**UV-C disinfection robot: product brief**

**Who and why**
- Hospitals and clinics disinfect empty patient rooms between stays. Staff should not have to push the lamps in or wait beside them.
- We want a self-driving robot that carries UV-C lamps. Dealers sell it, and look after it with hand tools.

**Volume and cost**
- 100 a year.
- Works cost at most €15,000 each. One-off tooling at most €20,000 in all.
- We are a sheet-metal and machining shop. Two fitters build each robot, with one light hoist.

**Size and movement**
- At most 1,000 long, 650 wide and 1,600 mm high, and 150 kg. Narrower is better between bed and wall.
- At least 1.2 m/s. Turns round within 1.25 m. Crosses 10 mm door sills.

**Disinfection**
- 100 mJ/cm² on surfaces 2 m away in 10 minutes.
- Direct light all round, at least from 650 to 1,200 mm above the floor.
- Two hours of light per charge, at no more than 900 W.
- It must still reach its dock when the lamps have used up their energy.

**Safety**
- Light goes out if a person appears, a door opens or a stop button is pressed.
- Must not tip over under 180 N sideways or 150 N forwards (IEC 60601-1) at its top.
- Withstands 300 N from a person leaning on the housing, and 200 N from a foot against its side, 130 mm above the floor.

**Environment**
- Indoors, on mopped floors. IP20. 24 V on-board supply.

**Must fit**
- Our charging dock: two contacts on the centre line, 108 and 160 mm above the floor, 28.8 V and 30 A.

**Service**
- One technician changes the lamps, and the battery that runs them, on site.

---

## What the room and the pushes ask

Three demands pull against each other: light high up, a narrow base and no tipping. I plan for 139 kg without cables, or 1,364 N. A sideways push of 180 N at the cap's middle, 1,372 mm up, makes 247 N m. Everything heavy therefore goes low, and the tower is only as tall as the lamps need.

For the dose I take 30% of lamp power as UV-C and count half of it as lost on the column. Eight 87 W lamps then give 104 W. Spread over a sphere of 2 m radius this is 2.1 W/m², or 125 mJ/cm² in ten minutes.

## Choices that set the layout

| Question | Chosen | Alternative | Why it loses |
|---|---|---|---|
| Lamps | eight | six | 93 mJ/cm² at 2 m |
| Height | 1,400 | 1,600, the limit | tips at about 176 N instead of 202 N |
| Energy | 40 Ah for driving, 100 Ah for light | one 140 Ah battery | the lamps could strand the robot; about 30 kg for one technician to lift |
| Wheels | two driven, four castors; the driven wheels and front castors on rocker arms | all six fixed to the chassis | a sill under the castors lifts the driven wheels |
| Motor | 48 above the wheel axis | on the wheel axis | a 62 mm motor would hang to 31.5 mm above the floor, through the chassis floor at 50 |
| Base covers | thermoformed | injection moulded | a mould for the 890 x 580 cover alone would threaten the tooling limit |

The result is three units: a base, a power module bolted on top, and a lamp tower. The tipping figures take the castors as the edge, 203 mm out. The drive wheels stand 19.5 mm further out, but the robot also leans over on its springs before it tips.

## Keeping the drive wheels pressed down

Each rocker arm carries a drive wheel 238 mm behind its pivot and a front castor whose contact trails to 67 mm ahead of it. Left alone, the wheel would get only 67/305 = 22% of the pivot's load. A spring therefore presses on the arm's tail, 325 mm behind the pivot. Its 3.6 mm wire, 42.4 mm mean diameter and nine coils give 2.45 N/mm. Squeezed from 158 to 94 mm, it pushes with 157 N. I estimate that nearly half the robot's weight then rests on the drive wheels.

A 10 mm sill under a drive wheel turns the arm by about 2.1° against the chassis. The polyurethane buffers stop it at 4.2°.

## Drive

A 200 W motor at 3,500 rpm drives through a 10:1 planetary stage and a 24:40 spur pair, 16.7:1 in all. A 125 mm wheel then turns at 210 rpm, which is 1.37 m/s.

- **Level floor:** accelerating at 0.5 m/s² needs 70 N, and rolling about 28 N. Two wheels at 7.5 N m rated give 240 N.
- **Sill:** lifting a 300 N wheel over 10 mm takes 300 N x 34 mm = 10.2 N m, against 15 N m peak.
- **Bearings:** the tyre's middle lies 19.5 mm outside the outer bearing, and the bearings are 30 mm apart. A 3.0 kN blow, my estimate for a sill at top speed, loads the outer one with 3,000 x 49.5/30 = 4,950 N. A 6004 bearing stands about 5 kN at rest. That is 1% in hand on an estimate: before release the blow has to be measured, or a stronger bearing fitted.

A spring-applied brake sits on each motor. A rear switch releases both, so the robot can be pushed.

## Seeing round the base

Two safety scanners at opposite corners cover 270° each. They look through a slot round the base, between the skirts' top at 196 mm and the cover's edge at 230. Skirt hangers cross outwards below the slot, and the light strips stand behind the scanners' axes.

## Lamps in free air

The lamps stand bare round an octagonal column, 12.5 mm clear of its flats. The glass shows from 574 to 1,339 mm. Each lamp plugs into a socket below the tower's foot, and a sponge pad under a clip holds its top. Lip grommets and an O-ring seal the foot; a tray catches drops that enter during a lamp change.

A 180 N push at the cap puts 146 N m on the foot. Its eight M5 screws at 121 mm radius see at most about 300 N each.

Four person detectors look out through the cap, above the light. They, a door guard and two stop buttons act on two contactors in series in the lamp supply. The stop buttons, on the lid and the rear wall, stand in UV-C light. Plastic ones would age, and a stop must not break when it is needed, so both are metal.

## Materials and processes at 100 a year

| Pieces | Material | Process, and what it asks |
|---|---|---|
| Chassis, module frame | S235 sheet and tube | laser cut, bent or sawn, welded; thin tubes get welded-in threaded bosses |
| Deck | S235, 5 mm | laser cut |
| Arms, castor ribs | S355, 8 mm | laser cut and welded; the arms get turned hubs |
| Gear cases and covers | 6061 | milled; bearing bores in one set-up |
| Gears, wheel shafts | 42CrMo4 | turned; teeth hobbed, gears hardened |
| Top cover, skirts | ABS | thermoformed; 1.5° and 3° of draft |
| Module shell, lid | 5052, 1.5 and 2 mm | laser cut, folded, coated |
| Column | 6063 | extruded; screw ports in the section |
| Tower foot | 6061 | turned, milled |
| Lamp plates | 5052, 4 mm | laser cut, tapped |
| Cap, drip tray | 5052 | spun |
| Wheel hubs and tyres | 6061, natural rubber | turned; tyre moulded on |
| Light diffusers | polycarbonate | extruded |
| Corner guards | ASA | printed |

The cost limits settle the covers. Both end skirts come from one forming tool, both side skirts from another, and the folded housing needs none. Castors, gear motors, bearings, batteries, scanners, lamps and electrical units are bought.

## Cables

Motor leads hang in loops that follow the arms. Four M12 plugs join base and module. The lamp leads leave through a collar in the drip tray. Detector leads run down a duct in the column, with a 150 mm loop at the top so that the cap can be lifted aside.

## Building and opening it

1. Weld and coat the chassis, arms and module frame.
2. Build the gearboxes, bolt them and the motor shields to the arms, then fit wheels, arms and springs.
3. Fit the skirts, the base's units, the deck and the top cover.
4. Slide the module's frame 14 mm under two hook bushes and bolt its other side.
5. Fill the module; add shell, bridge plate, lid and the bench-built tower.
6. Fit the top plate, lamps, clips and cap, then the lamp battery and the service cover.

The lamp battery, 250 x 140 mm in section, slides out through a 330 x 150 mm window behind the service cover. Lamps pull out upwards once the cap and their clips are off.

## Check against the brief

The changes asked for below are not in the model yet; those against tipping and for IP20 hold up its release.

- **Size:** met; 901 x 580 x 1,400 mm over contacts and stop button, and up to 607 wide with castors swung outwards, inside 1,000 x 650 x 1,600.
- **Mass:** 139 kg estimated, and about 4 kg of cables; to be weighed.
- **Speed:** met, 1.37 m/s against 1.2.
- **Turning:** met; the front corner sweeps a 1.10 m circle, and 1.25 m is allowed.
- **Sills:** to be tested. Creeping over 10 mm with both drive wheels needs friction of 0.65, which a wet floor may not give. The robot must therefore take the sills marked on its map with a run-up, at 0.5 m/s, which is still to be programmed: lifting both wheels needs 600 N x 0.01 m = 6 J, and 139 kg at 0.5 m/s carry 17 J. At top speed I estimate a 3.0 kN blow and 300 MPa at the front castor's seat, against 355.
- **Dose:** 125 mJ/cm² estimated; to be tested.
- **Light band:** met, 574 to 1,339 mm, where 650 to 1,200 is asked.
- **Two hours at 900 W:** 2,400 Wh / 900 W = 2.7 h; power draw to be tested.
- **Return to dock:** met; driving has its own battery of 40 Ah. The base's units draw 4.9 A, or 13 Ah in 2.7 h of light; the other 27 Ah run them and both motors, at 20 A rated, for about an hour.
- **Lamp cut-off:** to be tested.
- **Sideways push:** missed at the worst castor position. With castors swung inwards, to 165 mm, it tips at about 164 N; with them straight, at 202 N. I kept the base narrow; the spare width alone would reach about 185 N, with little in hand. The castors must move out 20 mm a side, on stronger seats, and ballast go low in the chassis. Seats, ballast and the fixed shields for IP20 may together add 7 kg, all that the 150 kg leave beside the cables: 1,432 N x 0.185 m / 1.372 m = 193 N. The lean on the springs may use up these 13 N, so the push has to be tested with castors swung inwards. The front seats' overhang grows from 39 to 59 mm, which could raise 300 MPa to 454; at 146 kg without cables and up to 647 mm wide, the sill blow, the outer wheel bearings, which it already loads almost to their limit, the seats and their room beside skirts and scanners have to be worked out again.
- **Forward push:** met; 1,364 N x 0.267 m = 364 N m against 206, with the mass centre taken at mid-length. The rear castors may lift below 150 N; to be tested.
- **Leaning, 300 N:** to be tested. A 200 mm strip of lid reaches 137 MPa, against about 190, and will dish by some millimetres.
- **Foot, 200 N:** to be tested. One hanger reaches 227 MPa, against 355; its bond to the skirt and the 3 mm chassis plate that it hangs from are unproven.
- **IP20:** missed in the base; there are gaps over 12.5 mm beside the scanners and at the stepped ends of the side walls, to 24 V parts only. Fixed sheet shields must cover them without entering the scanners' slot; their shapes and fixings have to be worked out. The motor windows alone would leave gaps of 26 mm, so a steel shield on each arm swings with the motor, 2 mm off the wall, and leaves less than 12.5 mm at either end of its swing. The vents of module and tower are 5 to 7 mm wide.
- **Mopped floors:** to be tested on a wet floor; the base's electrical units stand at least 53 mm up, and the gear cases are sealed.
- **24 V supply and dock:** met in voltage, with 24 V batteries, and in contact position, 108 and 160 mm up on the centre line; charging at 28.8 V and 30 A to be tested.
- **Service:** to be tested by one technician. Changing the base battery means lifting off the module and the deck. That needs a hoist, and dealers have hand tools: may this job come to the works?
- **Cost and tooling:** not costed. Before release, parts and hours have to be added up against €15,000 a robot, and forming tools, moulds and dies against €20,000.
- **Two fitters, one light hoist:** not shown; the hours and the heaviest lift have to be worked out.

One more weak spot: the gear cases clear the floor by only 25 mm, which leaves 15 mm over a 10 mm sill.

design.py (build123d, millimetres) builds the pieces and their assembly, and ends with product, the parts list, where each made piece names the folder of its shop programs. Its other words: bodies: what moves as one, the first standing still; joins: how the copies of a body hold; joints: a tree, each at 0 in the pose drawn; stops: copies that meet at the end of a range; couples: gears, screws, belts and cables; rolls: how it runs on the floor; springs: their two ends; cables: drawn only; order: each copy with the way it comes from, and how far; show: about six seconds of the product at work; along: threaded on before the wire is fixed; yearly: how many are made in a year; spec: the ratings, loads, sizes and flows of such a product; drives: what moves each axis. Part 1 of 4:

FILE: design.py
"""UV-C disinfection robot: a six-wheeled mobile base, a power module and a tower of eight lamps. X is forward, Y left, Z up."""

import math
from collections import namedtuple
from functools import cache

from build123d import *


SIDES = (1, -1)  # left, right
TURNS = (0, 180)  # the base's trim is the same when turned end for end
CLEAR = {3: 3.4, 4: 4.5, 5: 5.5, 6: 6.6, 8: 9, 10: 11, 12: 13}  # clearance holes by thread
PITCH = {3: 0.5, 4: 0.7, 5: 0.8, 6: 1, 8: 1.25, 10: 1.5, 12: 1.75}
LEAD_IN, COUNTERSINK = 0.5, {6: 13.6}  # for the heads of ISO 10642
WELD_NUT_HOLE = {5: 7, 10: 12.5}  # for the centring collars of DIN 929


def grid(dx, dy, x=0, y=0):
    """The corners of a rectangle dx by dy about x, y."""
    return [(x + i * dx / 2, y + j * dy / 2) for j in SIDES for i in SIDES]


def row(count, pitch, x=0, y=0):
    """Evenly spaced points along X about x, y."""
    return [(x + (k - (count - 1) / 2) * pitch, y) for k in range(count)]


def turned(point, angle):
    c, s = math.cos(math.radians(angle)), math.sin(math.radians(angle))
    return (point[0] * c - point[1] * s, point[0] * s + point[1] * c, *point[2:])


def ring(radius, count, start=0):
    return [turned((radius, 0), start + 360 * k / count) for k in range(count)]


def both_ends(points):
    """The points, and the same turned end for end."""
    return [turned(p, angle) for angle in TURNS for p in points]


# Wheels
WHEEL_D, WHEEL_W, TRACK, WHEEL_X = 125, 32, 445, -38
AXLE_Z = WHEEL_D / 2
WHEEL_Y = (TRACK - WHEEL_W) / 2  # inner face of a drive wheel
RIM_D, RIM_BORE, TYRE_R = 104, 94, 4
HUB_BOSS_D, HUB_RECESS, HUB_DISH, HUB_L = 32, 16, 9, 40
CASTER_X, CASTER_Y, CASTER_H, TRAIL = 305, 203, 155, 38
CASTERS = [(end * CASTER_X, side * CASTER_Y) for end in SIDES for side in SIDES]
CASTER_HUB_D, CASTER_RACE_D, CASTER_STEM, CASTER_AXLE_D = 98, 64, 28, 10
FORK_GAP, FORK_T, FORK_TOP = 40, 3, -13
FORK_LEG = [(-61, -94), (-38, -115), (30, -47), (30, FORK_TOP), (-22, FORK_TOP), (-22, -41)]

# Top cover and skirts
BASE_L, BASE_W = 890, 580
COVER_Z, COVER_H, COVER_R, COVER_EDGE_R, COVER_DRAFT, COVER_WALL = 230, 110, 38, 9, 1.5, 3.4
COVER_WINDOW = (770, 460, 20)  # length, width, corner radius
COVER_POSTS, COVER_POST_D = grid(400, 480) + both_ends([(398, -120)]), 12
COVER_HOLE_D = 7  # the plastic grows with warmth under wide washers
EYE_PITCH, EYE_Z, EYE_W, EYE_H = 80, 305, 36, 32  # camera openings
EYES = row(2, EYE_PITCH, y=EYE_Z - COVER_Z)
SKIRT_Z, SKIRT_BAND_Z, SKIRT_TOP, SKIRT_DEPTH = 65, 160, 196, 35
SKIRT_DRAFT, SKIRT_WALL, SKIRT_EDGE_R, SKIRT_TIP_R, SKIRT_LEAN = 3, 2.8, 5.5, 8, 14
SIDE_SKIRT = (-341, 391, 178, 66)  # from, to, half length of the apron, radius of the wheel arches
END_SKIRT = (-224, 183, 99, 58)
SONAR_PITCH, SONAR_Y, SONAR_Z, SONAR_D, SONAR_HOLE_D = 25, 132.5, 178, 14, 14.5
SONAR_BOX = (45, 16, 16)
CONTACT_Z, CONTACT_W, CONTACT_R, CONTACT_L = (108, 160), 26, 3.5, 25  # they stand 2.8 ahead of the screw heads beside them
CONTACT_SLEEVE_D, CONTACT_SLEEVE_L = 8, 20  # lug and contact are clamped metal to metal through this sleeve
CONTACT_SEAT, CONTACT_WINDOW = CONTACT_W + 0.2, CONTACT_W + 1
SKIRT_SCREWS = [(side * 29, z) for z in CONTACT_Z for side in SIDES]
HANGER_X, HANGER_W, HANGER_T, HANGER_SCREW_Y, HANGER_SCREW_PITCH = 142, 68, 3, 195, 52
HANGER_IN, HANGER_WEB_Y, HANGER_RUN_Z, HANGER_END_Z = 186, 211, 184, 130

# Chassis
SHEET, CLEARANCE = 3, 50
TUB_L, TUB_TOP_L, TUB_W, TUB_STEP_Z = 810, 728, 196, 190
PLATE_Z, PLATE_L, PLATE_W, PLATE_R, PLATE_CHAMFER = 232, 860, 550, 25, 158
PLATE_TOP, TUB_FLOOR = PLATE_Z + SHEET, CLEARANCE + SHEET
MOTOR_WINDOW = (84, 114, 20)  # the motor swings free in it with a buffer squeezed
TOOLING_HOLES = row(2, 480, y=178)  # behind the skirts; they hold a side wall on the mill
BAY_X, BAY = 255, (210, 170, 15)  # opening over the front bay
RISER_D, LUG_HOLE_D, SONAR_CABLE_D = 40, 26, 12
END_CABLES, RISERS = row(2, 140, y=174), [(-355, 115), (-355, -115), (355, 115)]  # ways for the leads of sonars and lights
OUTRIGGER_PITCH, OUTRIGGER_END, OUTRIGGER_KNEE, OUTRIGGER_TIP_Z = 64, 203, 150, 171  # two ribs and a shelf between them box each rear caster in
OUTRIGGER_HEEL, OUTRIGGER_TOE = (126, CASTER_H), (101, 66)  # each rib runs on down the wall, clear of the caster's swing
BLOCK_W, BLOCK_H, BLOCK_Z = 80, 88, sum(CONTACT_Z) / 2
BLOCK_L = (BASE_L - TUB_L) / 2 - SKIRT_WALL
CONTACT_SUNK, SLEEVE_HOLE_D = BLOCK_L - CONTACT_SLEEVE_L, CONTACT_SLEEVE_D + 0.2
DECK_Z, DECK_T, DECK = 352, 5, (760, 450, 20)
DECK_WINDOWS = [(0, 420, 330), (317, 66, 260), (-317, 66, 260)]  # x, length, width
DECK_POSTS, DECK_POST_D, DECK_BOLTS = grid(500, 236), 30, grid(660, 380)
DECK_POST_L, COVER_POST_L = DECK_Z - DECK_T - PLATE_TOP, COVER_Z + COVER_H - COVER_WALL - PLATE_TOP
BLANK_AT, SWITCH, MAIN_SWITCH = (326, 85), (19.2, 13), (44, 22)  # a blanking plug in each wall; cut-outs of the snap-in switches
CONSOLE_FACE, CONSOLE_H, CONSOLE_FOOT, CONSOLE_Z, CONSOLE_NOTCH = 436, 60, 55, 262, (150, 54)  # switch panel behind a notch in the top cover's rear
CONSOLE_W, MAIN_SWITCH_AT, INLET_AT, INLET_DEPTH = 160, (-16, CONSOLE_Z), (58, CONSOLE_Z), 30  # the isolator, and the socket for a charging cable
ROCKERS = row(2, 82, *MAIN_SWITCH_AT)  # on and off at the isolator's left, brake release at its right
SIDE_SONAR_AT, SIDE_SONAR, SIDE_SONAR_SCREW, SIDE_SONAR_NECK = (379, 92), (38, 60, 14), -12, 10

# Rocker arms
PIVOT_X, PIVOT_Z, PIVOT_D, JOURNAL_D, ROCK = 200, 125, 30, 19.96, 4.2
ARM_Y, ARM_T, ARM_LOW, ARM_NOSE_Z, ARM_NOSE_TOP, ARM_TOP, ARM_TAIL_Z = 156, 8, 52, 150, 190, 183, 130
ARM_OUTLINE = [(-90, ARM_LOW), (40, ARM_LOW), (214, 96), (256, ARM_NOSE_Z), (337, ARM_NOSE_Z), (337, ARM_NOSE_TOP), (270, ARM_NOSE_TOP), (240, ARM_TOP),
               (-60, ARM_TOP), (-90, 155), (-90, ARM_TAIL_Z), (-157, ARM_TAIL_Z), (-157, 112)]
ARM_WINDOW = [(28, 92), (160, 124), (160, 160), (28, 160)]
ARM_HUB_Y, ARM_HUB_L, ARM_HUB_D = 148, 64, 36
BUSH_BORE, BUSH_D, BUSH_L, BUSH_FLANGE_D, BUSH_T, END_PLAY = 20, 23, 16.5, 30, 1.5, 0.2
JOURNAL_Y = (ARM_HUB_Y - BUSH_T - END_PLAY, ARM_HUB_Y + ARM_HUB_L + BUSH_T + END_PLAY)
END_WASHER_D, END_WASHER_T = 32, 4  # on the pivot shaft and on the wheel shafts
PAD_R, BUFFER_D, BUFFER_H, BUFFER_WASHER = 32, 30, 30, (9, 28, 3)
BUFFERS = [(x, side * (ARM_Y + ARM_T / 2)) for side in SIDES for x in (310, -8)]
# A spring presses each arm's tail down with 160 N, so that the drive wheels carry nearly half of the robot
SPRING_WIRE, SPRING_D, SPRING_COILS, SPRING_FREE = 3.6, 46, 9, 158
SPRINGS = [(-125, side * (ARM_Y + ARM_T / 2)) for side in SIDES]
PERCH_D, PERCH_T, PERCH_SPIGOT_D, PERCH_SPIGOT_H, PERCH_SPIGOT_LEAD, PERCH_BORE, PERCH_TAB = 48, 4, 38, 10, 2, 20, (18, 8)  # the spring's seats; the lower one stands over a tab of the arm
SPRING_Z = ARM_TAIL_Z + PERCH_T
SPRING_L = PLATE_Z - PERCH_T - SPRING_Z

# Drive units
MODULE, PINION_TEETH, GEAR_TEETH, GEAR_W, BACKLASH, PLANETARY_RATIO = 1.5, 24, 40, 16, 0.1, 10
CENTRES = MODULE * (PINION_TEETH + GEAR_TEETH) / 2
GEARBOX_W, GEARBOX_LOW, GEARBOX_TOP, GEARBOX_LOW_R, GEARBOX_TOP_R = 100, -37, 82, 30, 12
GEAR_COVER_Y, GEAR_COVER_T = ARM_Y + ARM_T, 14
CASE_Y, CASE_T, CASE_BOSS_D, CASE_BOSS_H = GEAR_COVER_Y + GEAR_COVER_T, 26, 54, 16
GEAR_ROOM_R, PINION_ROOM_R, GEAR_ROOM_DEPTH, CLIP_ROOM_D, CLIP_ROOM_DEPTH = 34, 22, 18.5, 26, 22
ARM_SCREWS, CASE_SCREWS, DOWELS = grid(82, 68, y=36), row(2, 72, y=-19) + row(2, 52, y=72), row(2, 82, y=36)
DOWEL_D, DOWEL_L, DOWEL_DEPTH, DOWEL_PRESS, HEAD_ROOM_D, HEAD_ROOM_DEPTH = 5, 20, 10, 0.02, 9.5, 5.5
INNER_BEARING, OUTER_BEARING, SEAL = (17, 35, 10), (20, 42, 12), (20, 35, 7)  # 6003, 6004, DIN 3760 A: bore, outside, width
BEARING_RELIEF_D, BEARING_RELIEF, SEAL_LIP_D, SEAL_LIP = 29, 2, 26, 3
SPACER_D, SPACER_T, COLLAR_D, COLLAR_T, SEAT_FIT, SLIP_FIT = 22, 1, 26, 2, 0.01, 0.03
COVER_SEAT_D, CASE_SEAT_D, SHAFT_FLOAT = INNER_BEARING[1], OUTER_BEARING[1], 0.2  # H7: the outer rings slide in, and the shaft floats between the seats' floors
KEY_W, KEY_L, WHEEL_KEY_L, KEY_IN_SHAFT, KEY_IN_HUB, KEYWAY_R = 5, 14, 20, 3, 2.3, 0.5  # DIN 6885 A 5 x 5
SUPPORT_RING = (17, 24, 1.5)  # DIN 988: it spreads the wheel screw's pull from the shaft's shoulder over the hub
SHAFT_Y = CASE_Y - INNER_BEARING[2]
GEAR_Y = CASE_Y + SPACER_T
OUTER_BEARING_Y = GEAR_Y + GEAR_W + COLLAR_T
SEAL_Y = CASE_Y + CASE_T + CASE_BOSS_H - SEAL_LIP - SEAL[2]
SEAT_FLOOR, SEAL_FLOOR = OUTER_BEARING_Y + OUTER_BEARING[2] + SHAFT_FLOAT - CASE_Y, SEAL_Y + SEAL[2] - CASE_Y  # depths in the gear case
HUB_SEAT_Y, SHAFT_END_Y = WHEEL_Y + HUB_RECESS - SUPPORT_RING[2], WHEEL_Y + HUB_L - 0.5
GEAR_KEY_Y, WHEEL_KEY_Y = GEAR_Y + GEAR_W / 2, WHEEL_Y + (HUB_RECESS + HUB_L) / 2
KEYWAYS = [(GEAR_KEY_Y - SHAFT_Y, KEY_L), (WHEEL_KEY_Y - SHAFT_Y, WHEEL_KEY_L)]  # middle along the shaft, and length
MOTOR_D, MOTOR_PILOT_D, MOTOR_SHAFT_D, ROTOR_SHAFT_D = 62, 40, 14, 8
REDUCER_L, MOTOR_L, BRAKE_D, BRAKE_L, ENCODER_D, ENCODER_L = 46, 68, 56, 29, 44, 14
MOTOR_SCREWS = ring(26, 4, 45)
MOTOR_SOCKETS = [(MOTOR_D / 2, -REDUCER_L - MOTOR_L + 10), (BRAKE_D / 2, -REDUCER_L - MOTOR_L - 17), (ENCODER_D / 2, -REDUCER_L - MOTOR_L - BRAKE_L - 7)]  # power, brake, encoder: radius, place along the axis
ENCODER_OUTPUTS = (5.5, -5.5)  # side by side, for the motor controller and the safety controller
SHIELD_W, SHIELD_LOW, SHIELD_TOP, SHIELD_FLANGE, SHIELD_GAP = 100, -70, 67.5, 20.5, 2  # heights from the motor's axis; wherever the arm swings, it leaves gaps of less than 12.5 at the motor's window
SHIELD_SCREWS = row(2, 30, y=55)

# Sensors and lights
SCANNER_X, SCANNER_Y, SCANNER_BACK, SCANNER_R = 388, 233, 54, 48
SCANNER_LEVELS = (160, 164, 188, 228, 237, 315)  # rim, cap, window, neck, body, top
SCANNER_PLUG_Z, SEAT_W, SEAT_H, SEAT_FOOT = 45, 80, 75, 40
SCANNER_SCREWS = grid(56, 36, y=SCANNER_PLUG_Z)
SEAT_SCREWS = [(-SCANNER_BACK - 26, side * 25) for side in SIDES]
CAMERA_FRONT, CAMERA_W, CAMERA_L, CAMERA_SCREW_PITCH = 436, 42, 23, 24
CAMERA_BACK = CAMERA_FRONT - CAMERA_L
USB_WINDOW = (14.5, 10, 2)  # passes the body of a USB Type-C plug, 12.35 x 6.5 at most
BRACKET_W, BRACKET_H, BRACKET_FOOT, BRACKET_SCREWS = 124, 90, 32, [(394, 45), (394, -45)]
DIFFUSER_IN = BASE_W / 2 - SCANNER_Y + 1  # the lights stand behind the scanners' axes, so that the whole slot is free for the beams
DIFFUSER_H, DIFFUSER_W, DIFFUSER_T, DIFFUSER_SCREW, DIFFUSER_HOLE_D = 40, 20, 2.5, 13.5, 5
DIFFUSER_LIP = DIFFUSER_IN - SKIRT_DEPTH - 1  # a lit ledge that runs out to the skirt
SIDE_LIGHT, END_LIGHT = (22, 684, 4, 160), (-16, 364, 2, 280)  # middle, length, screws and their pitch
LED_W, LED_T, LED_IN = 5, 1.5, 6.5
GUARD_AT, GUARD_R, GUARD_TOP_R, GUARD_LEVELS, GUARD_GAP, GUARD_IN = (404, -249), 40, 30, (156, 186, SKIRT_TOP, 207), 1.5, 10
GUARD_HEAD = [(366, -205), (366, -280), (435, -280), (435, -240), (405, -240), (405, -205)]
GUARD_SPINE_AT, GUARD_SPINE_D, GUARD_SCREWS = (380, -224), 24, [(375, -216), (394, -236)]
PILOT_AT, PILOT_D, PILOT_NECK_D, PILOT_H = (406, -264), 20, 12, 18

# Batteries
MAT_FREE, MAT_T, MAT_W = 10, 7, 25  # soft foam, free and squeezed: it takes up 1.5 either way in a case's size
BATTERY_X, BATTERY, BATTERY_PLAY = -229, (260, 168, 175), 3
BATTERY_POLES = [(109, y) for y in (18, -18, 54)]  # plus, minus, data
BATTERY_STOP_H, BATTERY_STOP_LEG = 40, 50
BATTERY_PAD, BATTERY_PAD_IN, BATTERY_PAD_Z = 25, 25, 25  # foam on the stops: side, middle from the battery's corner, and over the floor
STRAP_X, STRAP_W, STRAP_T, STRAP_SCREW_PITCH = (BATTERY_X - 60, BATTERY_X + 60), 25, 3, 218
PACK_X, PACK, PACK_PLAY = -185, (250, 420, 140), 1.5  # the lamp battery slides out to the left, under its two straps
PACK_STRAP_Y, PACK_STRAP_SCREW_X = 130, 152
PACK_SLIDE, PACK_SLIDE_PITCH = (25, 480, 1), 200
PACK_POLES = [(-90, 110), (90, 85), (90, 125), (90, 105)]  # on its left end, along X and up: plus, minus, charging, data
PACK_STOP_W, PACK_STOP_H, PACK_STOP_FOOT, PACK_STOP_SCREWS = 170, 40, 31, [(-21, side * 74) for side in SIDES]
PACK_MAT, PACK_MAT_Z = (160, 30), 23

# Power module
SHELL_L, SHELL_W, SHELL_Z, SHELL_T, SHELL_FLANGE = 824, 524, COVER_Z + COVER_H + 1, 1.5, 30
RUNNER, RUNNER_Y, FLOOR = (700, 50, 5), 197, (800, 500, 10)  # length, width, and thickness or corner radius
HOOK_D, HOOK_FLANGE_D, HOOK_FLANGE_T, HOOK_PLAY, HOOK_TRAVEL = 16, 24, 4, 0.5, 14  # the module slides to the right under two flanged bushes
LEFT_BOLTS, HOOKS = DECK_BOLTS[:2], DECK_BOLTS[2:]
FLOOR_Z = DECK_Z + RUNNER[2]
FLOOR_TOP = FLOOR_Z + SHEET
HOOK_L, PACK_Z = FLOOR_TOP - DECK_Z + HOOK_PLAY, FLOOR_TOP + PACK_SLIDE[2]
TUBE, TUBE_WALL, FRAME_POSTS = 25, 3, grid(750, 460)
RAIL_L, RAIL_W, RAIL_H, RAIL_WALL, RAIL_Y, RAIL_TOP = 785, 40, 20, 2, 230, 529
CROSS_X, CROSS_L, BRIDGE, BRIDGE_T = 130, 456, (300, 270, 12), 6
BRIDGE_Z, BRIDGE_SCREWS = RAIL_TOP + TUBE, grid(2 * CROSS_X, 230)
BRIDGE_BOSS_D, SHELL_BOSS_D, BOSS_PLAY = 12, 10, 0.2  # welded through the tubes, whose walls are too thin for a thread
SHELL_TOP, SHELL_SCREWS = RAIL_TOP + SHELL_T, row(3, 320, y=-240)
GASKET_W, GASKET_T, GASKET_IN, GASKET_SQUEEZE = 15, 4, 2, 1.5
LID_L, LID_W, LID_T, LID_FLARE, TOWER_HOLE_D = 806, 506, 2, 10, 230  # over the lip, to which its walls flare out at 45 degrees
LID_Z, LID_TOP = SHELL_TOP + GASKET_T - GASKET_SQUEEZE, BRIDGE_Z + BRIDGE_T + LID_T
FAN_Y, FAN_Z, FAN_W, FAN_T, FAN_BORE, FAN_PITCH = 64, 438, 120, 25, 115, 105
HOLDER_T, SCREEN_W, SCREEN_H, SCREEN_WALL, SCREEN_BARB = 3, 124, 10, 1.2, 0.4  # the dust screens snap over holders on the outside
VENT_W, VENT_PITCH, OUTLET_X, OUTLET_L, OUTLET_SLOTS = 5, 10, 260, 100, 17
HATCH_L, HATCH_LOW, HATCH_TOP, HATCH_R, HATCH_GRIP = 790, 345, 529, 8, 12  # service cover on the left wall
HATCH_Z, HATCH_WINDOW, HATCH_WINDOW_X = 433, (330, 150, 8), 190
HATCH_SCREWS = [p for side in SIDES for p in row(3, 380, y=HATCH_Z + side * 55)]
HATCH_PINS, HATCH_PIN, HATCH_LIFT = [(-240, 517), (200, 517)], (5, 6, 9, 4), 8  # shoulder and head, each across and high; the cover hangs on them one way only
STOP_HOLE_D, STOP_TRAVEL, STOP_RISE, BUTTON_DEPTH = 22.3, 4, 39, 42
PANEL_Y, PANEL_Z, RESET_Z, LID_STOP = 172, 478, 420, (-100, 190)  # stop, reset and isolator on the rear wall, and a stop on the lid
PANEL_T, ISOLATOR_D, ISOLATOR_SCREW_PITCH = 3, 32, 48
RECEIVER_AT = (-PANEL_Y, 386)  # of the door guard's radio, on the rear wall
CLINCH_HOLE, CLINCH_SHANK = 5.4, 0.9
LINK_AT, LINK_PITCH, LINK_HOLE_D, LINK_PLUG_H = (228, 204), 32, 16.2, 50  # M12 sockets to IEC 61076-2 in the deck, behind the service cover
LINKS = row(4, LINK_PITCH, *LINK_AT)  # stop loop, brake supply, data, charging
LINK_WINDOW = (124, 26 + HOOK_TRAVEL, 10)  # round them in floor and runner
FEET, FEET_D, FEET_H, FEET_SEAT = grid(330, 250, -20), (38, 32), 25, 7  # they hang in the deck's window, and carry the module once it is lifted off
STUD_D, STUD_L, LOCK_WASHER_T, LUG_T, LUG_BARREL = 5, 12, 0.6, 1, 8.5  # flush earth studs with ring lugs
FLOOR_STUD, SHELL_STUD, HATCH_STUD, LID_STUD, TOWER_STUD, COOLING_STUD = (155, 60), (-PANEL_Y, RESET_Z), (-120, 420), (-40, 205), (-50, 0), (200, -180)
COOLING_AT, COOLING, COOLING_TAB = (241, -45), (142, 244, 3), (26, 30)
DIN_AT, DIN_L, DIN_H, DIN_SCREW_PITCH = (78, 146), 180, 7.5, 166  # 35 mm rail to EN 60715

# Lamp tower
LAMPS, LAMP_R, LAMP_L, LAMP_D, LAMP_BASE_D, LAMP_BASE_L = 8, 100, 842, 25, 23, 28  # bare in the air, an amalgam lamp runs at its best, near 90 C
PIN_D, PIN_L, PINS = 2.4, 8, grid(6.35, 7.9)  # G10q base
BETWEEN = 180 / LAMPS  # the angle from a lamp to the gap beside it
FOOT_D, FOOT_T, FOOT_COLLAR_D, FOOT_COLLAR_H, FOOT_BORE, FOOT_PILOT_H, FOOT_LAMP_D = 258, 5, 166, 12, 100, LID_T, 27
FOOT_PILOT_D, FOOT_SLOT_R, FOOT_SLOT_W, FOOT_SLOT_ARC = TOWER_HOLE_D - 0.4, 94, 8, 17
FOOT_SLOT_DEPTH = 2  # the slots between the lamps are blind, so that nothing runs in
O_RING, O_RING_GROOVE, SCREW_SEAL = (250, 2), (2.6, 1.5), (5.7, 10, 1)  # under the foot's rim, squeezed by a quarter, and under its screws' heads
O_RING_R = sum(O_RING) / 2
TOWER_SCREWS = ring(121, LAMPS, BETWEEN)
COLUMN_AF, COLUMN_WALL, COLUMN_PORT_D, COLUMN_CORE_D, COLUMN_THREAD = 150, 2.5, 14, 6.8, 24
COLUMN_PORTS = ring(73, LAMPS, BETWEEN)
TOP_SCREWS, LIFTING_EYES, EYE_BOLT_L = COLUMN_PORTS[::2], COLUMN_PORTS[3::4], 25  # with the cap off, a sling lifts the module by two eyes
CAP_D, CAP_H, CAP_T, CAP_BEVEL, CAP_REVEAL, HEIGHT = 250, 55, 2, 12, 3, 1400  # the top plate's edge shows under the cap
COLUMN_Z, CAP_Z = LID_TOP + FOOT_T + FOOT_COLLAR_H, HEIGHT - CAP_H
TOP_PLATE_Z = CAP_Z - CAP_REVEAL
COLUMN_L = TOP_PLATE_Z - COLUMN_Z
DUCT, DUCT_WALL, DUCT_Z, DUCT_L = (20, 25), 2.5, 640, 675
DUCT_X = COLUMN_AF / 2 - COLUMN_WALL - DUCT[0] / 2
LAMP_PLATE_T, SOCKET_PLATE_D, TOP_PLATE_D, PLATE_HOLE_D = 4, 226, 244, 70
TOP_VENT_R, TOP_VENT_W, TOP_VENT_ARC = 114, 7, 24  # the fans' air rises in the column, cools the cap and leaves here
HANGERS, HANGER_L = ring(58, 4, BETWEEN), 30  # standoffs under the foot
SOCKET_Z = LID_TOP - FOOT_PILOT_H - HANGER_L
TRAY_T, TRAY_H, TRAY_DROP, TRAY_WASHER_T = 1.5, 9.5, 18, 0.8  # drip tray under the lamp sockets, on standoffs
TRAY_HOLE_D, TRAY_BORE = 70, 64  # all the tower's leads go down through a collar in its middle
TRAY_Z = SOCKET_Z - LAMP_PLATE_T - TRAY_DROP - TRAY_T
SOCKET_D, SOCKET_H, SOCKET_SCREW_PITCH, SOCKET_EAR_T, SOCKET_LEAD_D = 27, 16, 38, 4, 16
LAMP_Z = SOCKET_Z + SOCKET_H
GROMMET_D, GROMMET_BORE, CLIP_SCREW_R, CLIP_WEB_R, CLIP_TIP_R, CLIP_W, CLIP_T = 30, LAMP_D + 1, 62, 76, 109, 16, 1
LAMP_PAD, PAD_SQUEEZE, CLIP_SPRING = (14, 8), 2.4, 0.6  # under 4 N the sponge pad and the clip give by this much, and keep a short or a long lamp in its socket
PAD_TOP = LAMP_Z + LAMP_L + LAMP_PAD[1] - PAD_SQUEEZE - CLIP_SPRING
DETECTOR_ANGLES, DETECTOR_Z = [BETWEEN + 90 * k for k in range(4)], 23  # they look out through the cap's wall, above the lamps' light
DETECTOR_D, DETECTOR_L, DETECTOR_NUT = 12, 25, (17, 4)
LEAD_LOOP = 150  # the detectors' leads hang in a loop in the column, so that the cap comes off for a lamp change
CAP_BOSSES, CAP_BOSS_D = ring(102, 4, -BETWEEN), 12
TOP_PLATE_TOP = TOP_PLATE_Z + LAMP_PLATE_T
CAP_BOSS_L = HEIGHT - CAP_T - TOP_PLATE_TOP

# Control board, one in the base and one in the module
BOARD, BOARD_T, BOARD_STANDOFF = (120, 70, 3), 1.6, 10
BOARD_HOLES = grid(110, 60)
BOARD_POWER, BOARD_LINKS = row(4, 16, -16, 26), row(2, 13, 33, 26)  # supply and three fused outlets; RS-485 in and on
BOARD_OUTPUTS, BOARD_INPUTS = row(4, 11, -27, -28), row(4, 13, 21, -28)
BOARDS = [((-150, -160, PLATE_TOP), 0), ((357, 0, FLOOR_TOP), 90)]

# Bought electric units: place, turn about Z, case size, sockets on the top
Unit = namedtuple("Unit", "at turn size sockets")
EAR_L, EAR_T, PLUG_W, PLUG_H = 12, 3, 13, 6
COMPUTER = Unit((100, 135, PLATE_TOP), 0, (160, 110, 48), row(7, 20, y=-44) + row(2, 20, 50, -24))
ROUTER = Unit((-150, 155, PLATE_TOP), 0, (100, 70, 26), row(4, 20, y=-20))
SAFETY = Unit((100, -140, PLATE_TOP), 0, (110, 100, 50), [p for y in (36, -30, 3) for p in row(4, 24, y=y)])
FUSE = Unit((-30, 58, PLATE_TOP), 0, (96, 44, 22), row(5, 18, y=-10) + row(5, 18, y=10))
CHARGE_DIODE = Unit((85, 14, PLATE_TOP), 0, (60, 44, 20), [(20, 10), (20, -10), (-20, 10), (0, 0), (-20, -10)])
RELEASE = Unit((-30, -62, PLATE_TOP), 0, (60, 44, 22), row(3, 20, y=10) + row(3, 20, y=-10))
PRECHARGE = Unit((105, -50, PLATE_TOP), 0, (40, 20, 16), row(2, 20))
DRIVER = Unit((228, 0, TUB_FLOOR), 0, (110, 140, 40), [(8, y) for y in (60, -60, 20, -20)] + [(40, y) for y in (-40, 0, 40)])
CONTACTORS = [Unit((325, side * 40, TUB_FLOOR), 90, (44, 44, 52), [(-12, 10), (12, 10), (0, -12)]) for side in SIDES]
INVERTER = Unit((50, -35, FLOOR_TOP), 90, (250, 140, 75), [(112, -20), (112, 40), (0, -30), (30, 0), (-100, -20)])
CHARGER = Unit((272, 126, FLOOR_TOP), 0, (180, 96, 49), [(68, -20), (-68, 20)])
EARTH_BARS = [Unit((*at, FLOOR_TOP), turn, (122, 18, 12), row(8, 15)) for at, turn in (((40, 200), 0), ((153, -40), 90))]
BALLASTS = [Unit((x, y, FLOOR_TOP + COOLING[2]), 90, (216, 30, 40), [(along, 0) for along in (-95, -75, -55, 95, 75, 45, -25)]) for x, y in row(4, 36, *COOLING_AT)]
DIN_DEPTH, DIN_HEIGHT = 84, 66
DIN_UNITS = [Unit((DIN_AT[0] + x, DIN_AT[1], FLOOR_TOP + DIN_H), 0, (w, DIN_DEPTH, DIN_HEIGHT), [p for y, _ in row(rows, 64 / (rows - 1)) for p in row(across, 15, y=y)])
             for x, w, rows, across in ((-59.5, 18, 3, 1), (-27.5, 45, 4, 3), (4.5, 18, 2, 1), (27.5, 27, 3, 1), (55, 27, 3, 1))]
CONTROL_FUSE, SAFETY_RELAY, BREAKER, *LAMP_CONTACTORS = DIN_UNITS
RAIL_STOP, RAIL_TERMINAL = [Unit((x, y, FLOOR_TOP + DIN_H), 0, (9.5, 55, 28), []) for x, y in row(2, 147, *DIN_AT)]
BASE_UNITS = (FUSE, CHARGE_DIODE, PRECHARGE, COMPUTER, ROUTER, SAFETY, RELEASE)


def ear_holes(unit):
    """A unit's screw holes, in its own frame."""
    length, width, _ = unit.size
    return grid(length + EAR_L, width - 20) if width > 50 else row(2, length + EAR_L)


def placed(points, at, turn):
    return [(at[0] + x, at[1] + y) for x, y in (turned(p, turn) for p in points)]


def unit_screws(*units):
    return [p for unit in units for p in placed(ear_holes(unit), unit.at, unit.turn)]


def light_screws(light):
    middle, _, count, pitch = light
    return [x for x, _ in row(count, pitch, middle)]


HANGER_SCREWS = both_ends([p for side in SIDES for p in row(2, HANGER_SCREW_PITCH, side * HANGER_X, -HANGER_SCREW_Y)])
SIDE_LIGHT_SCREWS = both_ends([(x, -BASE_W / 2 + DIFFUSER_IN + DIFFUSER_SCREW) for x in light_screws(SIDE_LIGHT)])
END_LIGHT_SCREWS = both_ends([(BASE_L / 2 - DIFFUSER_IN - DIFFUSER_SCREW, y) for y in light_screws(END_LIGHT)])
SEAT_HOLES = both_ends(placed(SEAT_SCREWS, (SCANNER_X, SCANNER_Y), 45))
STRAP_SCREWS = [(x, side * STRAP_SCREW_PITCH / 2) for x in STRAP_X for side in SIDES]
PACK_SCREWS = grid(2 * PACK_STRAP_SCREW_X, 2 * PACK_STRAP_Y, PACK_X)
PACK_STOPS = [((PACK_X, side * (PACK[1] / 2 + MAT_T)), -side * 90) for side in SIDES]  # place of the face, and turn
PACK_STOP_HOLES = [p for stop in PACK_STOPS for p in placed(PACK_STOP_SCREWS, *stop)]
DIN_SCREWS = row(2, DIN_SCREW_PITCH, *DIN_AT)
SOCKET_SCREWS = [turned((LAMP_R, side * SOCKET_SCREW_PITCH / 2), 2 * BETWEEN * k) for k in range(LAMPS) for side in SIDES]
FAN_SCREWS = [p for side in SIDES for p in grid(FAN_PITCH, FAN_PITCH, side * FAN_Y, FAN_Z)]
ISOLATOR_SCREWS, REAR_BUTTONS = row(2, ISOLATOR_SCREW_PITCH, -PANEL_Y, PANEL_Z), [(PANEL_Y, PANEL_Z), (PANEL_Y, RESET_Z)]
PLATE_NUTS, FLOOR_NUTS = SEAT_HOLES + both_ends(BRACKET_SCREWS) + STRAP_SCREWS, PACK_SCREWS + PACK_STOP_HOLES
# Batteries, scanners and cameras have weld nuts; M3 and M4 go into the 3 mm steel, which is about as thick as their nuts would be
PLATE_THREADS = {4: unit_screws(*BASE_UNITS) + HANGER_SCREWS + SIDE_LIGHT_SCREWS + END_LIGHT_SCREWS, 3: placed(BOARD_HOLES, *BOARDS[0])}
FLOOR_THREADS = {4: unit_screws(INVERTER, CHARGER, *EARTH_BARS, *BALLASTS) + DIN_SCREWS, 3: placed(BOARD_HOLES, *BOARDS[1]), 6: FEET}
RUNNER_RELIEFS = [(-x, RUNNER_Y - y) for x, y in unit_screws(EARTH_BARS[0])]
LINK_WINDOW_AT = (LINK_AT[0], LINK_AT[1] - HOOK_TRAVEL / 2)
TUB_SCREWS, SIDE_SONAR_HOLES = unit_screws(DRIVER, *CONTACTORS), placed([(SIDE_SONAR_SCREW, 0)], SIDE_SONAR_AT, 0)
ARM_HOLES = placed(ARM_SCREWS, (WHEEL_X, AXLE_Z), 0)
HANGER_HOLES = row(2, HANGER_SCREW_PITCH, y=HANGER_SCREW_Y)
RAIL_HOLES, CROSS_HOLES = placed(SHELL_SCREWS, (0, RAIL_Y), 0), row(2, 2 * BRIDGE_SCREWS[0][1])
CLIP_SCREWS = ring(CLIP_SCREW_R, LAMPS)

# Blind threads: size and depth
SHAFT_THREAD, CONTACT_THREAD, BRIDGE_BOSS_THREAD, SHELL_BOSS_THREAD = (6, 18), (5, 11), (6, 12), (4, 10)
DECK_POST_THREAD, COVER_POST_THREAD, CAP_BOSS_THREAD = (8, 20), (5, 12), (4, 12)

UP = (Align.CENTER, Align.CENTER, Align.MIN)
CUT = Mode.SUBTRACT
SIDE_VIEW, END_VIEW = Plane.XZ, Plane.YZ  # sketches in x, z and in y, z


def rod(d, low, high, points=((0, 0),), plane=Plane.XY, mode=Mode.ADD):
    """Round bars, or with CUT holes, between two heights over a plane, in the piece being built."""
    with Locations(*[plane.location * Pos(x, y, low) for x, y in points]):
        Cylinder(d / 2, high - low, align=UP, mode=mode)


def holes(d, low, high, points=((0, 0),), plane=Plane.XY):
    rod(d, low, high, points, plane, CUT)


def slab(length, width, low, high, radius=0, points=((0, 0),), plane=Plane.XY, mode=Mode.ADD):
    """Rounded rectangular blocks, or with CUT pockets, between two heights over a plane."""
    with BuildSketch() as outline:
        with Locations(*points):
            RectangleRounded(length, width, radius) if radius else Rectangle(length, width)
    extrude(plane.offset(low) * outline.sketch, high - low, dir=plane.z_dir, mode=mode)


def prism(points, low, high, radius=0, plane=Plane.XY, mode=Mode.ADD):
    """A polygon with rounded corners, between two heights over a plane."""
    with BuildSketch() as outline:
        Polygon(*points, align=None)
        if radius:
            fillet(outline.vertices(), radius)
    extrude(plane.offset(low) * outline.sketch, high - low, dir=plane.z_dir, mode=mode)


def spun(points, mode=Mode.ADD):
    """A half section of radius and height, revolved about Z."""
    with BuildSketch(Plane.XZ) as section:
        Polygon(*points, align=None)
    revolve(section.sketch, Axis.Z, mode=mode)


def folded(points, thickness, radius=None):
    """The section of a bent sheet whose middle runs through the points; the inside radius is one thickness unless given."""
    line, radius = [Vector(p) for p in points], radius or thickness
    ways = [(b - a).normalized() for a, b in zip(line, line[1:])]
    normals = [Vector(-w.Y, w.X) for w in ways]
    mitres = [(a + b) * (thickness / 2 / (1 + a.dot(b))) for a, b in zip([normals[0], *normals], [*normals, normals[-1]])]
    with BuildSketch() as section:
        Polygon(*[p + m for p, m in zip(line, mitres)], *[p - m for p, m in zip(line[::-1], mitres[::-1])], align=None)
        for p, m, a, b in zip(line[1:], mitres[1:], ways, ways[1:]):
            inward = m if a.cross(b).Z > 0 else -m
            fillet(section.vertices().sort_by_distance(p + inward)[0], radius)
            fillet(section.vertices().sort_by_distance(p - inward)[0], radius + thickness)
    return section.sketch


def lead_in(d, z, way, points=((0, 0),), size=LEAD_IN):
    """A 45 degree chamfer at the mouths of holes that run from height z along way (1 or -1)."""
    with Locations(*[Location((x, y, z), (90 - 90 * way, 0, 0)) for x, y in points]):
        Cone(d / 2 + size, d / 2 - 0.1, size + 0.1, align=UP, mode=CUT)


def keyholes(slot, head, travel, high, points):
    """Slots that end at the points, each with a hole for a head at its end toward -Y."""
    with BuildSketch() as outline:
        with Locations(*[(x, y - travel / 2) for x, y in points]):
            SlotCenterToCenter(travel, slot, rotation=90)
            with Locations((0, -travel / 2)):
                Circle(head / 2)
    extrude(outline.sketch, high, mode=CUT)


def countersunk(thread, top, points=((0, 0),)):
    """Holes from the height top down to 0, for countersunk screws."""
    holes(CLEAR[thread], 0, top, points)
    lead_in(CLEAR[thread], top, -1, points, (COUNTERSINK[thread] - CLEAR[thread]) / 2)


def tapped(thread, depth, z, way, points=((0, 0),)):
    """Blind tapped holes from height z along way, with the tap drill running three pitches deeper."""
    core = round(thread - PITCH[thread] + 0.01, 1)
    holes(thread, *sorted((z, z + way * depth)), points)
    holes(core, *sorted((z, z + way * (depth + 3 * PITCH[thread]))), points)


# Chassis: laser-cut steel, bent, welded and powder coated

def make_tub():
    """The floor between the side walls, with both ends folded up."""
    x, z = (TUB_L - SHEET) / 2, CLEARANCE + SHEET / 2
    with BuildPart() as tub:
        extrude(SIDE_VIEW * folded([(-x, TUB_STEP_Z), (-x, z), (x, z), (x, TUB_STEP_Z)], SHEET), TUB_W / 2 - SHEET, both=True)
        holes(4, -TUB_L, TUB_L, SKIRT_SCREWS, END_VIEW)
        holes(LUG_HOLE_D, -TUB_L, TUB_L, [(0, z) for z in CONTACT_Z], END_VIEW)
        holes(SONAR_CABLE_D, 0, TUB_L, END_CABLES, END_VIEW)
        holes(4, CLEARANCE, TUB_FLOOR, TUB_SCREWS)
    return tub.part


def make_side_wall():
    """Drawn in the robot's side view; the same wall serves both sides."""
    with BuildPart() as wall:
        slab(TUB_L, PLATE_Z - CLEARANCE, 0, SHEET, 2 * SHEET, [(0, (PLATE_Z + CLEARANCE) / 2)])
        slab(TUB_L - TUB_TOP_L, 2 * (PLATE_Z - TUB_STEP_Z), 0, SHEET, 5, row(2, TUB_L, y=PLATE_Z), mode=CUT)  # clear of the lights and the scan plane
        slab(*MOTOR_WINDOW[:2], 0, SHEET, MOTOR_WINDOW[2], [(WHEEL_X, AXLE_Z + CENTRES)], mode=CUT)
        holes(PIVOT_D + 0.3, 0, SHEET, [(PIVOT_X, PIVOT_Z)])
        slab(*SWITCH, 0, SHEET, 0, [BLANK_AT], mode=CUT)
        holes(SIDE_SONAR_NECK + 0.3, 0, SHEET, [SIDE_SONAR_AT])
        holes(4, 0, SHEET, SIDE_SONAR_HOLES)
        holes(CLEAR[5], 0, SHEET, TOOLING_HOLES)
    return wall.part


def make_chassis_plate():
    x, y = PLATE_L / 2, PLATE_W / 2
    with BuildPart() as plate:
        prism(both_ends([(x, -y), (x, y - PLATE_CHAMFER), (x - PLATE_CHAMFER, y)]), 0, SHEET, PLATE_R / 2)  # two corners give way to the scanners
        slab(BATTERY[0] + 2 * BATTERY_PLAY, BATTERY[1] + 2 * BATTERY_PLAY, 0, SHEET, 5, [(BATTERY_X, 0)], mode=CUT)
        slab(*BAY[:2], 0, SHEET, BAY[2], [(BAY_X, 0)], mode=CUT)
        holes(RISER_D, 0, SHEET, [(WHEEL_X, 0)])
        holes(CLEAR[8], 0, SHEET, DECK_POSTS + BUFFERS)
        holes(CLEAR[5], 0, SHEET, COVER_POSTS)
        holes(WELD_NUT_HOLE[5], 0, SHEET, PLATE_NUTS)
        holes(CLEAR[4], 0, SHEET, both_ends(GUARD_SCREWS))
        holes(PILOT_NECK_D, 0, SHEET, both_ends([PILOT_AT]))
        holes(SONAR_CABLE_D, 0, SHEET, RISERS)
        for size, points in PLATE_THREADS.items():
            holes(size, 0, SHEET, points)
    return plate.part


def stem_pad(width, root_y):
    """A caster's seat, drawn about its stem, that runs inward to root_y."""
    root = root_y - CASTER_Y
    with BuildPart() as pad:
        rod(width, 0, ARM_T)
        slab(width, -root, 0, ARM_T, 0, [(0, root / 2)])
        holes(CLEAR[12], 0, ARM_T)
    return pad.part


def make_outrigger():
    """A rib that is welded to the side wall, the chassis plate and a rear caster's shelf, drawn in the robot's end view."""
    root = TUB_W / 2
    with BuildPart() as rib:
        prism([(root, OUTRIGGER_TOE[1]), OUTRIGGER_TOE, OUTRIGGER_HEEL, (OUTRIGGER_END, CASTER_H), (OUTRIGGER_END, OUTRIGGER_TIP_Z), (OUTRIGGER_KNEE, PLATE_Z), (root, PLATE_Z)], 0, ARM_T)
        fillet(rib.edges().filter_by(Axis.Z).sort_by_distance(OUTRIGGER_HEEL)[0], 20)
    return rib.part


def make_outrigger_pad():
    """The shelf between two ribs, from the side wall to a rear caster."""
    return stem_pad(OUTRIGGER_PITCH - ARM_T, TUB_W / 2)


def make_battery_stop():
    """A fence round one end of the base battery's foot, drawn about the battery's middle."""
    x, y = (size / 2 + MAT_T + SHEET / 2 for size in BATTERY[:2])
    with BuildPart() as stop:
        extrude(folded([(x - BATTERY_STOP_LEG, -y), (x, -y), (x, y), (x - BATTERY_STOP_LEG, y)], SHEET), BATTERY_STOP_H, dir=(0, 0, 1))
    return stop.part


def pivot_profile():
    """Radius and height of one half of the pivot shaft, from its end to its middle."""
    r, (shoulder, end) = JOURNAL_D / 2, JOURNAL_Y
    return [(r - 1, end), (r, end - 1), (r, shoulder), (PIVOT_D / 2 - LEAD_IN, shoulder), (PIVOT_D / 2, shoulder - LEAD_IN)]


def make_pivot_shaft():
    half, end = pivot_profile(), JOURNAL_Y[1]
    with BuildPart() as shaft:
        spun([(0, end), *half, *[(r, -z) for r, z in half[::-1]], (0, -end)])
        for way in SIDES:
            tapped(*SHAFT_THREAD, way * end, -way)
    return shaft.part


def tapped_post(d, length, thread, depth, ends=SIDES):
    with BuildPart() as post:
        rod(d, 0, length)
        chamfer(post.edges().filter_by(GeomType.CIRCLE), LEAD_IN)
        for way in ends:
            tapped(thread, depth, length * (way < 0), way)
    return post.part


def make_deck_post():
    return tapped_post(DECK_POST_D, DECK_POST_L, *DECK_POST_THREAD)


def make_cover_post():
    return tapped_post(COVER_POST_D, COVER_POST_L, *COVER_POST_THREAD)


def make_deck():
    with BuildPart() as deck:
        slab(*DECK[:2], 0, DECK_T, DECK[2])
        for x, length, width in DECK_WINDOWS:
            slab(length, width, 0, DECK_T, DECK[2], [(x, 0)], mode=CUT)
        holes(CLEAR[8], 0, DECK_T, DECK_POSTS)
        holes(WELD_NUT_HOLE[10], 0, DECK_T, DECK_BOLTS)
        holes(LINK_HOLE_D, 0, DECK_T, LINKS)
    return deck.part


# Rocker arms: welded steel

def make_arm_plate():
    """Drawn in the robot's side view; the same plate serves both sides."""
    with BuildPart() as plate:
        prism(ARM_OUTLINE, 0, ARM_T, 8)
        slab(*PERCH_TAB, 0, ARM_T, 0, [(SPRINGS[0][0], ARM_TAIL_Z + PERCH_TAB[1] / 2)])
        prism(ARM_WINDOW, 0, ARM_T, 10, mode=CUT)
        holes(ARM_HUB_D + 0.3, 0, ARM_T, [(PIVOT_X, PIVOT_Z)])
        holes(MOTOR_D + 0.6, 0, ARM_T, [(WHEEL_X, AXLE_Z + CENTRES)])
        holes(CLEAR[6], 0, ARM_T, ARM_HOLES)
        holes(CLEAR[4], 0, ARM_T, placed(SHIELD_SCREWS, (WHEEL_X, AXLE_Z + CENTRES), 0))
    return plate.part


def make_arm_hub():
    with BuildPart() as hub:
        rod(ARM_HUB_D, 0, ARM_HUB_L)
        holes(BUSH_D, 0, ARM_HUB_L)  # H7, for two flanged bushes
        chamfer(hub.edges().filter_by(GeomType.CIRCLE), LEAD_IN)
    return hub.part


def make_caster_pad():
    """A front caster's seat, drawn about its stem."""
    root = ARM_Y + ARM_T - CASTER_Y
    heel = (PIVOT_X - CASTER_X, root + ARM_T)  # a tail tapers back to the pivot, and braces the arm's nose against a sill
    tangent = turned((PAD_R, 0), math.degrees(math.atan2(heel[1], heel[0]) - math.acos(PAD_R / math.hypot(*heel))))
    with BuildPart() as pad:
        add(stem_pad(2 * PAD_R, ARM_Y + ARM_T))
        prism([(heel[0], root), (tangent[0], root), tangent, heel], 0, ARM_T)
    return pad.part


def make_spring_seat():
    spigot, top = PERCH_SPIGOT_D / 2, PERCH_T + PERCH_SPIGOT_H
    with BuildPart() as seat:
        spun([(0, 0), (PERCH_D / 2, 0), (PERCH_D / 2, PERCH_T), (spigot, PERCH_T), (spigot, top - PERCH_SPIGOT_LEAD), (spigot - PERCH_SPIGOT_LEAD, top), (0, top)])
        holes(PERCH_BORE, 0, top)
    return seat.part


def make_traction_spring():
    with BuildPart() as spring:
        rod(SPRING_D, 0, SPRING_L)
        holes(SPRING_D - 2 * SPRING_WIRE, 0, SPRING_L)
    return spring.part

# Drive units: Z runs outward along the wheel's axis, Y up to the motor

def gearbox_outline():
    with BuildSketch() as outline:
        with Locations((0, (GEARBOX_LOW + GEARBOX_TOP) / 2)):
            Rectangle(GEARBOX_W, GEARBOX_TOP - GEARBOX_LOW)
        fillet(outline.vertices().group_by(Axis.Y)[-1], GEARBOX_TOP_R)
        fillet(outline.vertices().group_by(Axis.Y)[0], GEARBOX_LOW_R)
    return outline.sketch


def gear_room():
    """The grease room round gear and pinion: two circles and their tangents."""
    lean = math.degrees(math.asin((GEAR_ROOM_R - PINION_ROOM_R) / CENTRES))
    (x0, y0), (x1, y1) = turned((GEAR_ROOM_R, 0), lean), turned((PINION_ROOM_R, 0), lean)
    with BuildSketch() as room:
        Circle(GEAR_ROOM_R)
        with Locations((0, CENTRES)):
            Circle(PINION_ROOM_R)
        Polygon((x0, y0), (x1, y1 + CENTRES), (-x1, y1 + CENTRES), (-x0, y0), align=None)
    return room.sketch


def make_gear_cover():
    top, seat = GEAR_COVER_T, INNER_BEARING[2]
    motor_screws = placed(MOTOR_SCREWS, (0, CENTRES), 0)
    with BuildPart() as cover:
        extrude(gearbox_outline(), top)
        holes(COVER_SEAT_D, top - seat, top)
        holes(BEARING_RELIEF_D, top - seat - BEARING_RELIEF, top)
        holes(MOTOR_PILOT_D, 0, top, [(0, CENTRES)])
        holes(CLEAR[5], 0, top, motor_screws)
        holes(HEAD_ROOM_D, top - HEAD_ROOM_DEPTH, top, motor_screws)
        holes(6, 0, top, ARM_SCREWS)
        holes(5, 0, top, CASE_SCREWS)
        holes(DOWEL_D - DOWEL_PRESS, 0, top, DOWELS)
        lead_in(COVER_SEAT_D, top, -1)
        lead_in(DOWEL_D, top, -1, DOWELS)
        lead_in(MOTOR_PILOT_D, 0, 1, [(0, CENTRES)])
    return cover.part


def make_gear_case():
    top = CASE_T + CASE_BOSS_H
    with BuildPart() as case:
        extrude(gearbox_outline(), CASE_T)
        rod(CASE_BOSS_D, CASE_T, top)
        extrude(gear_room(), GEAR_ROOM_DEPTH, mode=CUT)
        holes(CLIP_ROOM_D, 0, CLIP_ROOM_DEPTH, [(0, CENTRES)])
        holes(CASE_SEAT_D, 0, SEAT_FLOOR)
        holes(SEAL[1], 0, SEAL_FLOOR)
        holes(SEAL_LIP_D, 0, top)
        holes(CLEAR[5], 0, CASE_T, CASE_SCREWS)
        holes(HEAD_ROOM_D, CASE_T - HEAD_ROOM_DEPTH, CASE_T, CASE_SCREWS)
        holes(DOWEL_D + SLIP_FIT, 0, CASE_T, DOWELS)
        lead_in(CASE_SEAT_D, GEAR_ROOM_DEPTH, 1)
        lead_in(SEAL[1], SEAT_FLOOR, 1)
        lead_in(DOWEL_D, 0, 1, DOWELS)
    return case.part


def wheel_shaft_steps():
    """Diameter and end of each step of the wheel shaft: inner bearing and gear, collar, outer bearing and seal, wheel."""
    return [(INNER_BEARING[0] + SEAT_FIT, GEAR_Y + GEAR_W - SHAFT_Y), (COLLAR_D, OUTER_BEARING_Y - SHAFT_Y),
            (OUTER_BEARING[0] + SEAT_FIT, HUB_SEAT_Y - SHAFT_Y), (INNER_BEARING[0] - SLIP_FIT, SHAFT_END_Y - SHAFT_Y)]


def make_wheel_shaft():
    steps = wheel_shaft_steps()
    with BuildPart() as shaft:
        for (d, end), (_, start) in zip(steps, [(0, 0), *steps]):
            rod(d, start, end)
        rims = shaft.edges().filter_by(GeomType.CIRCLE).group_by(Axis.Z)
        chamfer([rims[0][0], rims[-1][0], rims[-2].sort_by(SortBy.RADIUS)[-1]], LEAD_IN)
        with BuildSketch(END_VIEW.offset(INNER_BEARING[0] / 2 - KEY_IN_SHAFT)):  # keyways for gear and wheel
            for middle, length in KEYWAYS:
                with Locations((0, middle)):
                    SlotOverall(length, KEY_W, rotation=90)
        extrude(amount=KEY_W, mode=CUT)
        tapped(*SHAFT_THREAD, steps[-1][1], -1)
    return shaft.part


def involute_outline(teeth):
    """A spur gear with a 20 degree pressure angle and a tooth on +X."""
    pitch_r = MODULE * teeth / 2
    base_r, tip_r, root_r = pitch_r * math.cos(math.radians(20)), pitch_r + MODULE, pitch_r - 1.25 * MODULE

    def half_angle(r):
        rolled = lambda radius: math.tan(a := math.acos(min(base_r / radius, 1))) - a
        return math.degrees((math.pi * MODULE / 2 - BACKLASH) / 2 / pitch_r + rolled(pitch_r) - rolled(r))

    radii = [root_r + (tip_r - root_r) * k / 6 for k in range(7)]
    rise, fall = ([turned((r, 0), way * half_angle(r)) for r in radii] for way in (-1, 1))
    step = 360 / teeth
    with BuildLine() as tooth:
        Spline(*rise)
        ThreePointArc(rise[-1], (tip_r, 0), fall[-1])
        Spline(*fall[::-1])
        ThreePointArc(fall[0], turned((root_r, 0), step / 2), turned(rise[0], step))
    with BuildSketch() as outline:
        add(Face(Wire([edge.rotate(Axis.Z, k * step) for k in range(teeth) for edge in tooth.edges()])))
    return outline.sketch


def keyed_bore(d, low, high):
    holes(d, low, high)
    slab(d / 2 + KEY_IN_HUB, KEY_W, low, high, KEYWAY_R, [((d / 2 + KEY_IN_HUB) / 2, 0)], mode=CUT)
    lead_in(d, low, 1)
    lead_in(d, high, -1)


def spur_gear(teeth, bore):
    with BuildPart() as gear:
        extrude(involute_outline(teeth), GEAR_W)
        keyed_bore(bore, 0, GEAR_W)
    return gear.part


def make_wheel_gear():
    return spur_gear(GEAR_TEETH, INNER_BEARING[0])


def make_pinion():
    return spur_gear(PINION_TEETH, MOTOR_SHAFT_D)


def make_wheel_hub():
    with BuildPart() as hub:
        rod(RIM_D, 0, WHEEL_W)
        holes(RIM_BORE, 0, HUB_RECESS)  # the gear case's boss reaches in here
        holes(RIM_BORE, WHEEL_W - HUB_DISH, WHEEL_W)
        rod(HUB_BOSS_D, HUB_RECESS, HUB_L)
        keyed_bore(INNER_BEARING[0], HUB_RECESS, HUB_L)
    return hub.part


def make_tyre():
    with BuildPart() as tyre:
        rod(WHEEL_D, 0, WHEEL_W)
        fillet(tyre.edges().filter_by(GeomType.CIRCLE), TYRE_R)
        holes(RIM_D, 0, WHEEL_W)
    return tyre.part


# Covers of the base: thermoformed ABS

@cache
def cover_form(inset):
    """The top cover's outside, or with its wall as inset the room inside it."""
    with BuildPart() as form:
        with BuildSketch():
            RectangleRounded(BASE_L - 2 * inset, BASE_W - 2 * inset, COVER_R - inset)
        extrude(amount=COVER_H - inset, taper=COVER_DRAFT)  # draft
        fillet(form.edges().group_by(Axis.Z)[-1], COVER_EDGE_R - inset)
    return form.part


def make_top_cover():
    with BuildPart() as cover:
        add(cover_form(0))
        add(cover_form(COVER_WALL), mode=CUT)
        slab(*COVER_WINDOW[:2], 0, COVER_H, COVER_WINDOW[2], mode=CUT)
        holes(COVER_HOLE_D, 0, COVER_H, COVER_POSTS)
        with BuildSketch(END_VIEW.offset(CAMERA_BACK)):
            with Locations(*EYES):
                SlotOverall(EYE_W, EYE_H)
        extrude(amount=BASE_L / 2 - CAMERA_BACK, mode=CUT)
        slab(BASE_L - 2 * CONSOLE_FACE, CONSOLE_NOTCH[0], 0, CONSOLE_NOTCH[1], 0, [(-BASE_L / 2, 0)], mode=CUT)  # for the switch panel
    return cover.part


@cache
def skirt_form(sizes, inset):
    """A skirt's outside or inside, with its face toward +Z and heights along Y."""
    start, end, apron, arch = sizes
    knee = apron + SKIRT_LEAN
    with BuildPart() as form:
        with BuildSketch() as outline:
            Polygon((start, SKIRT_TOP), (start, SKIRT_BAND_Z), (-knee, SKIRT_BAND_Z), (-apron, SKIRT_Z), (apron, SKIRT_Z), (knee, SKIRT_BAND_Z), (end, SKIRT_BAND_Z), (end, SKIRT_TOP), align=None)
            fillet(outline.vertices().filter_by(lambda v: math.isclose(abs(v.X), knee)), arch)
            fillet(outline.vertices().group_by(Axis.Y)[0], SKIRT_TIP_R)
            fillet(outline.vertices().group_by(Axis.X)[0] + outline.vertices().group_by(Axis.X)[-1], SKIRT_TIP_R)
            if inset:
                offset(amount=-inset)
        extrude(amount=SKIRT_DEPTH - inset, taper=SKIRT_DRAFT)
        fillet(form.edges().group_by(Axis.Z)[-1], SKIRT_EDGE_R - inset)
    return form.part


def make_side_skirt():
    with BuildPart() as skirt:
        add(skirt_form(SIDE_SKIRT, 0))
        add(skirt_form(SIDE_SKIRT, SKIRT_WALL), mode=CUT)
    return skirt.part


SONAR_HOLES = [p for side in SIDES for p in row(2, SONAR_PITCH, side * SONAR_Y, SONAR_Z)]


def make_rear_skirt():
    with BuildPart() as skirt:
        add(skirt_form(END_SKIRT, 0))
        add(skirt_form(END_SKIRT, SKIRT_WALL), mode=CUT)
        holes(SONAR_HOLE_D, 0, SKIRT_DEPTH, SONAR_HOLES)
        holes(CLEAR[4], 0, SKIRT_DEPTH, SKIRT_SCREWS)
    return skirt.part


def contact_windows():
    with BuildSketch() as windows:
        with Locations(*[(0, z) for z in CONTACT_Z]):
            RectangleRounded(CONTACT_WINDOW, CONTACT_WINDOW, CONTACT_R + 0.5)
    return windows.sketch


def make_front_skirt():
    with BuildPart() as skirt:
        add(make_rear_skirt())
        extrude(contact_windows(), SKIRT_DEPTH, mode=CUT)
    return skirt.part


def make_skirt_hanger():
    """Screwed to the chassis plate from below; it steps out below the scan plane to a pad that is bonded to the skirt."""
    top, pad = PLATE_Z - HANGER_T / 2, BASE_W / 2 - SKIRT_WALL - HANGER_T / 2
    steps = [(HANGER_IN, top), (HANGER_WEB_Y, top), (HANGER_WEB_Y, HANGER_RUN_Z), (pad, HANGER_RUN_Z), (pad, HANGER_END_Z)]
    with BuildPart() as hanger:
        extrude(END_VIEW * folded(steps, HANGER_T), HANGER_W / 2, both=True)
        holes(CLEAR[4], PLATE_Z - HANGER_T, PLATE_Z, HANGER_HOLES)
    return hanger.part


CONTACTS = [(0, z - BLOCK_Z) for z in CONTACT_Z]
BLOCK_HOLES = placed(SKIRT_SCREWS, (0, -BLOCK_Z), 0)
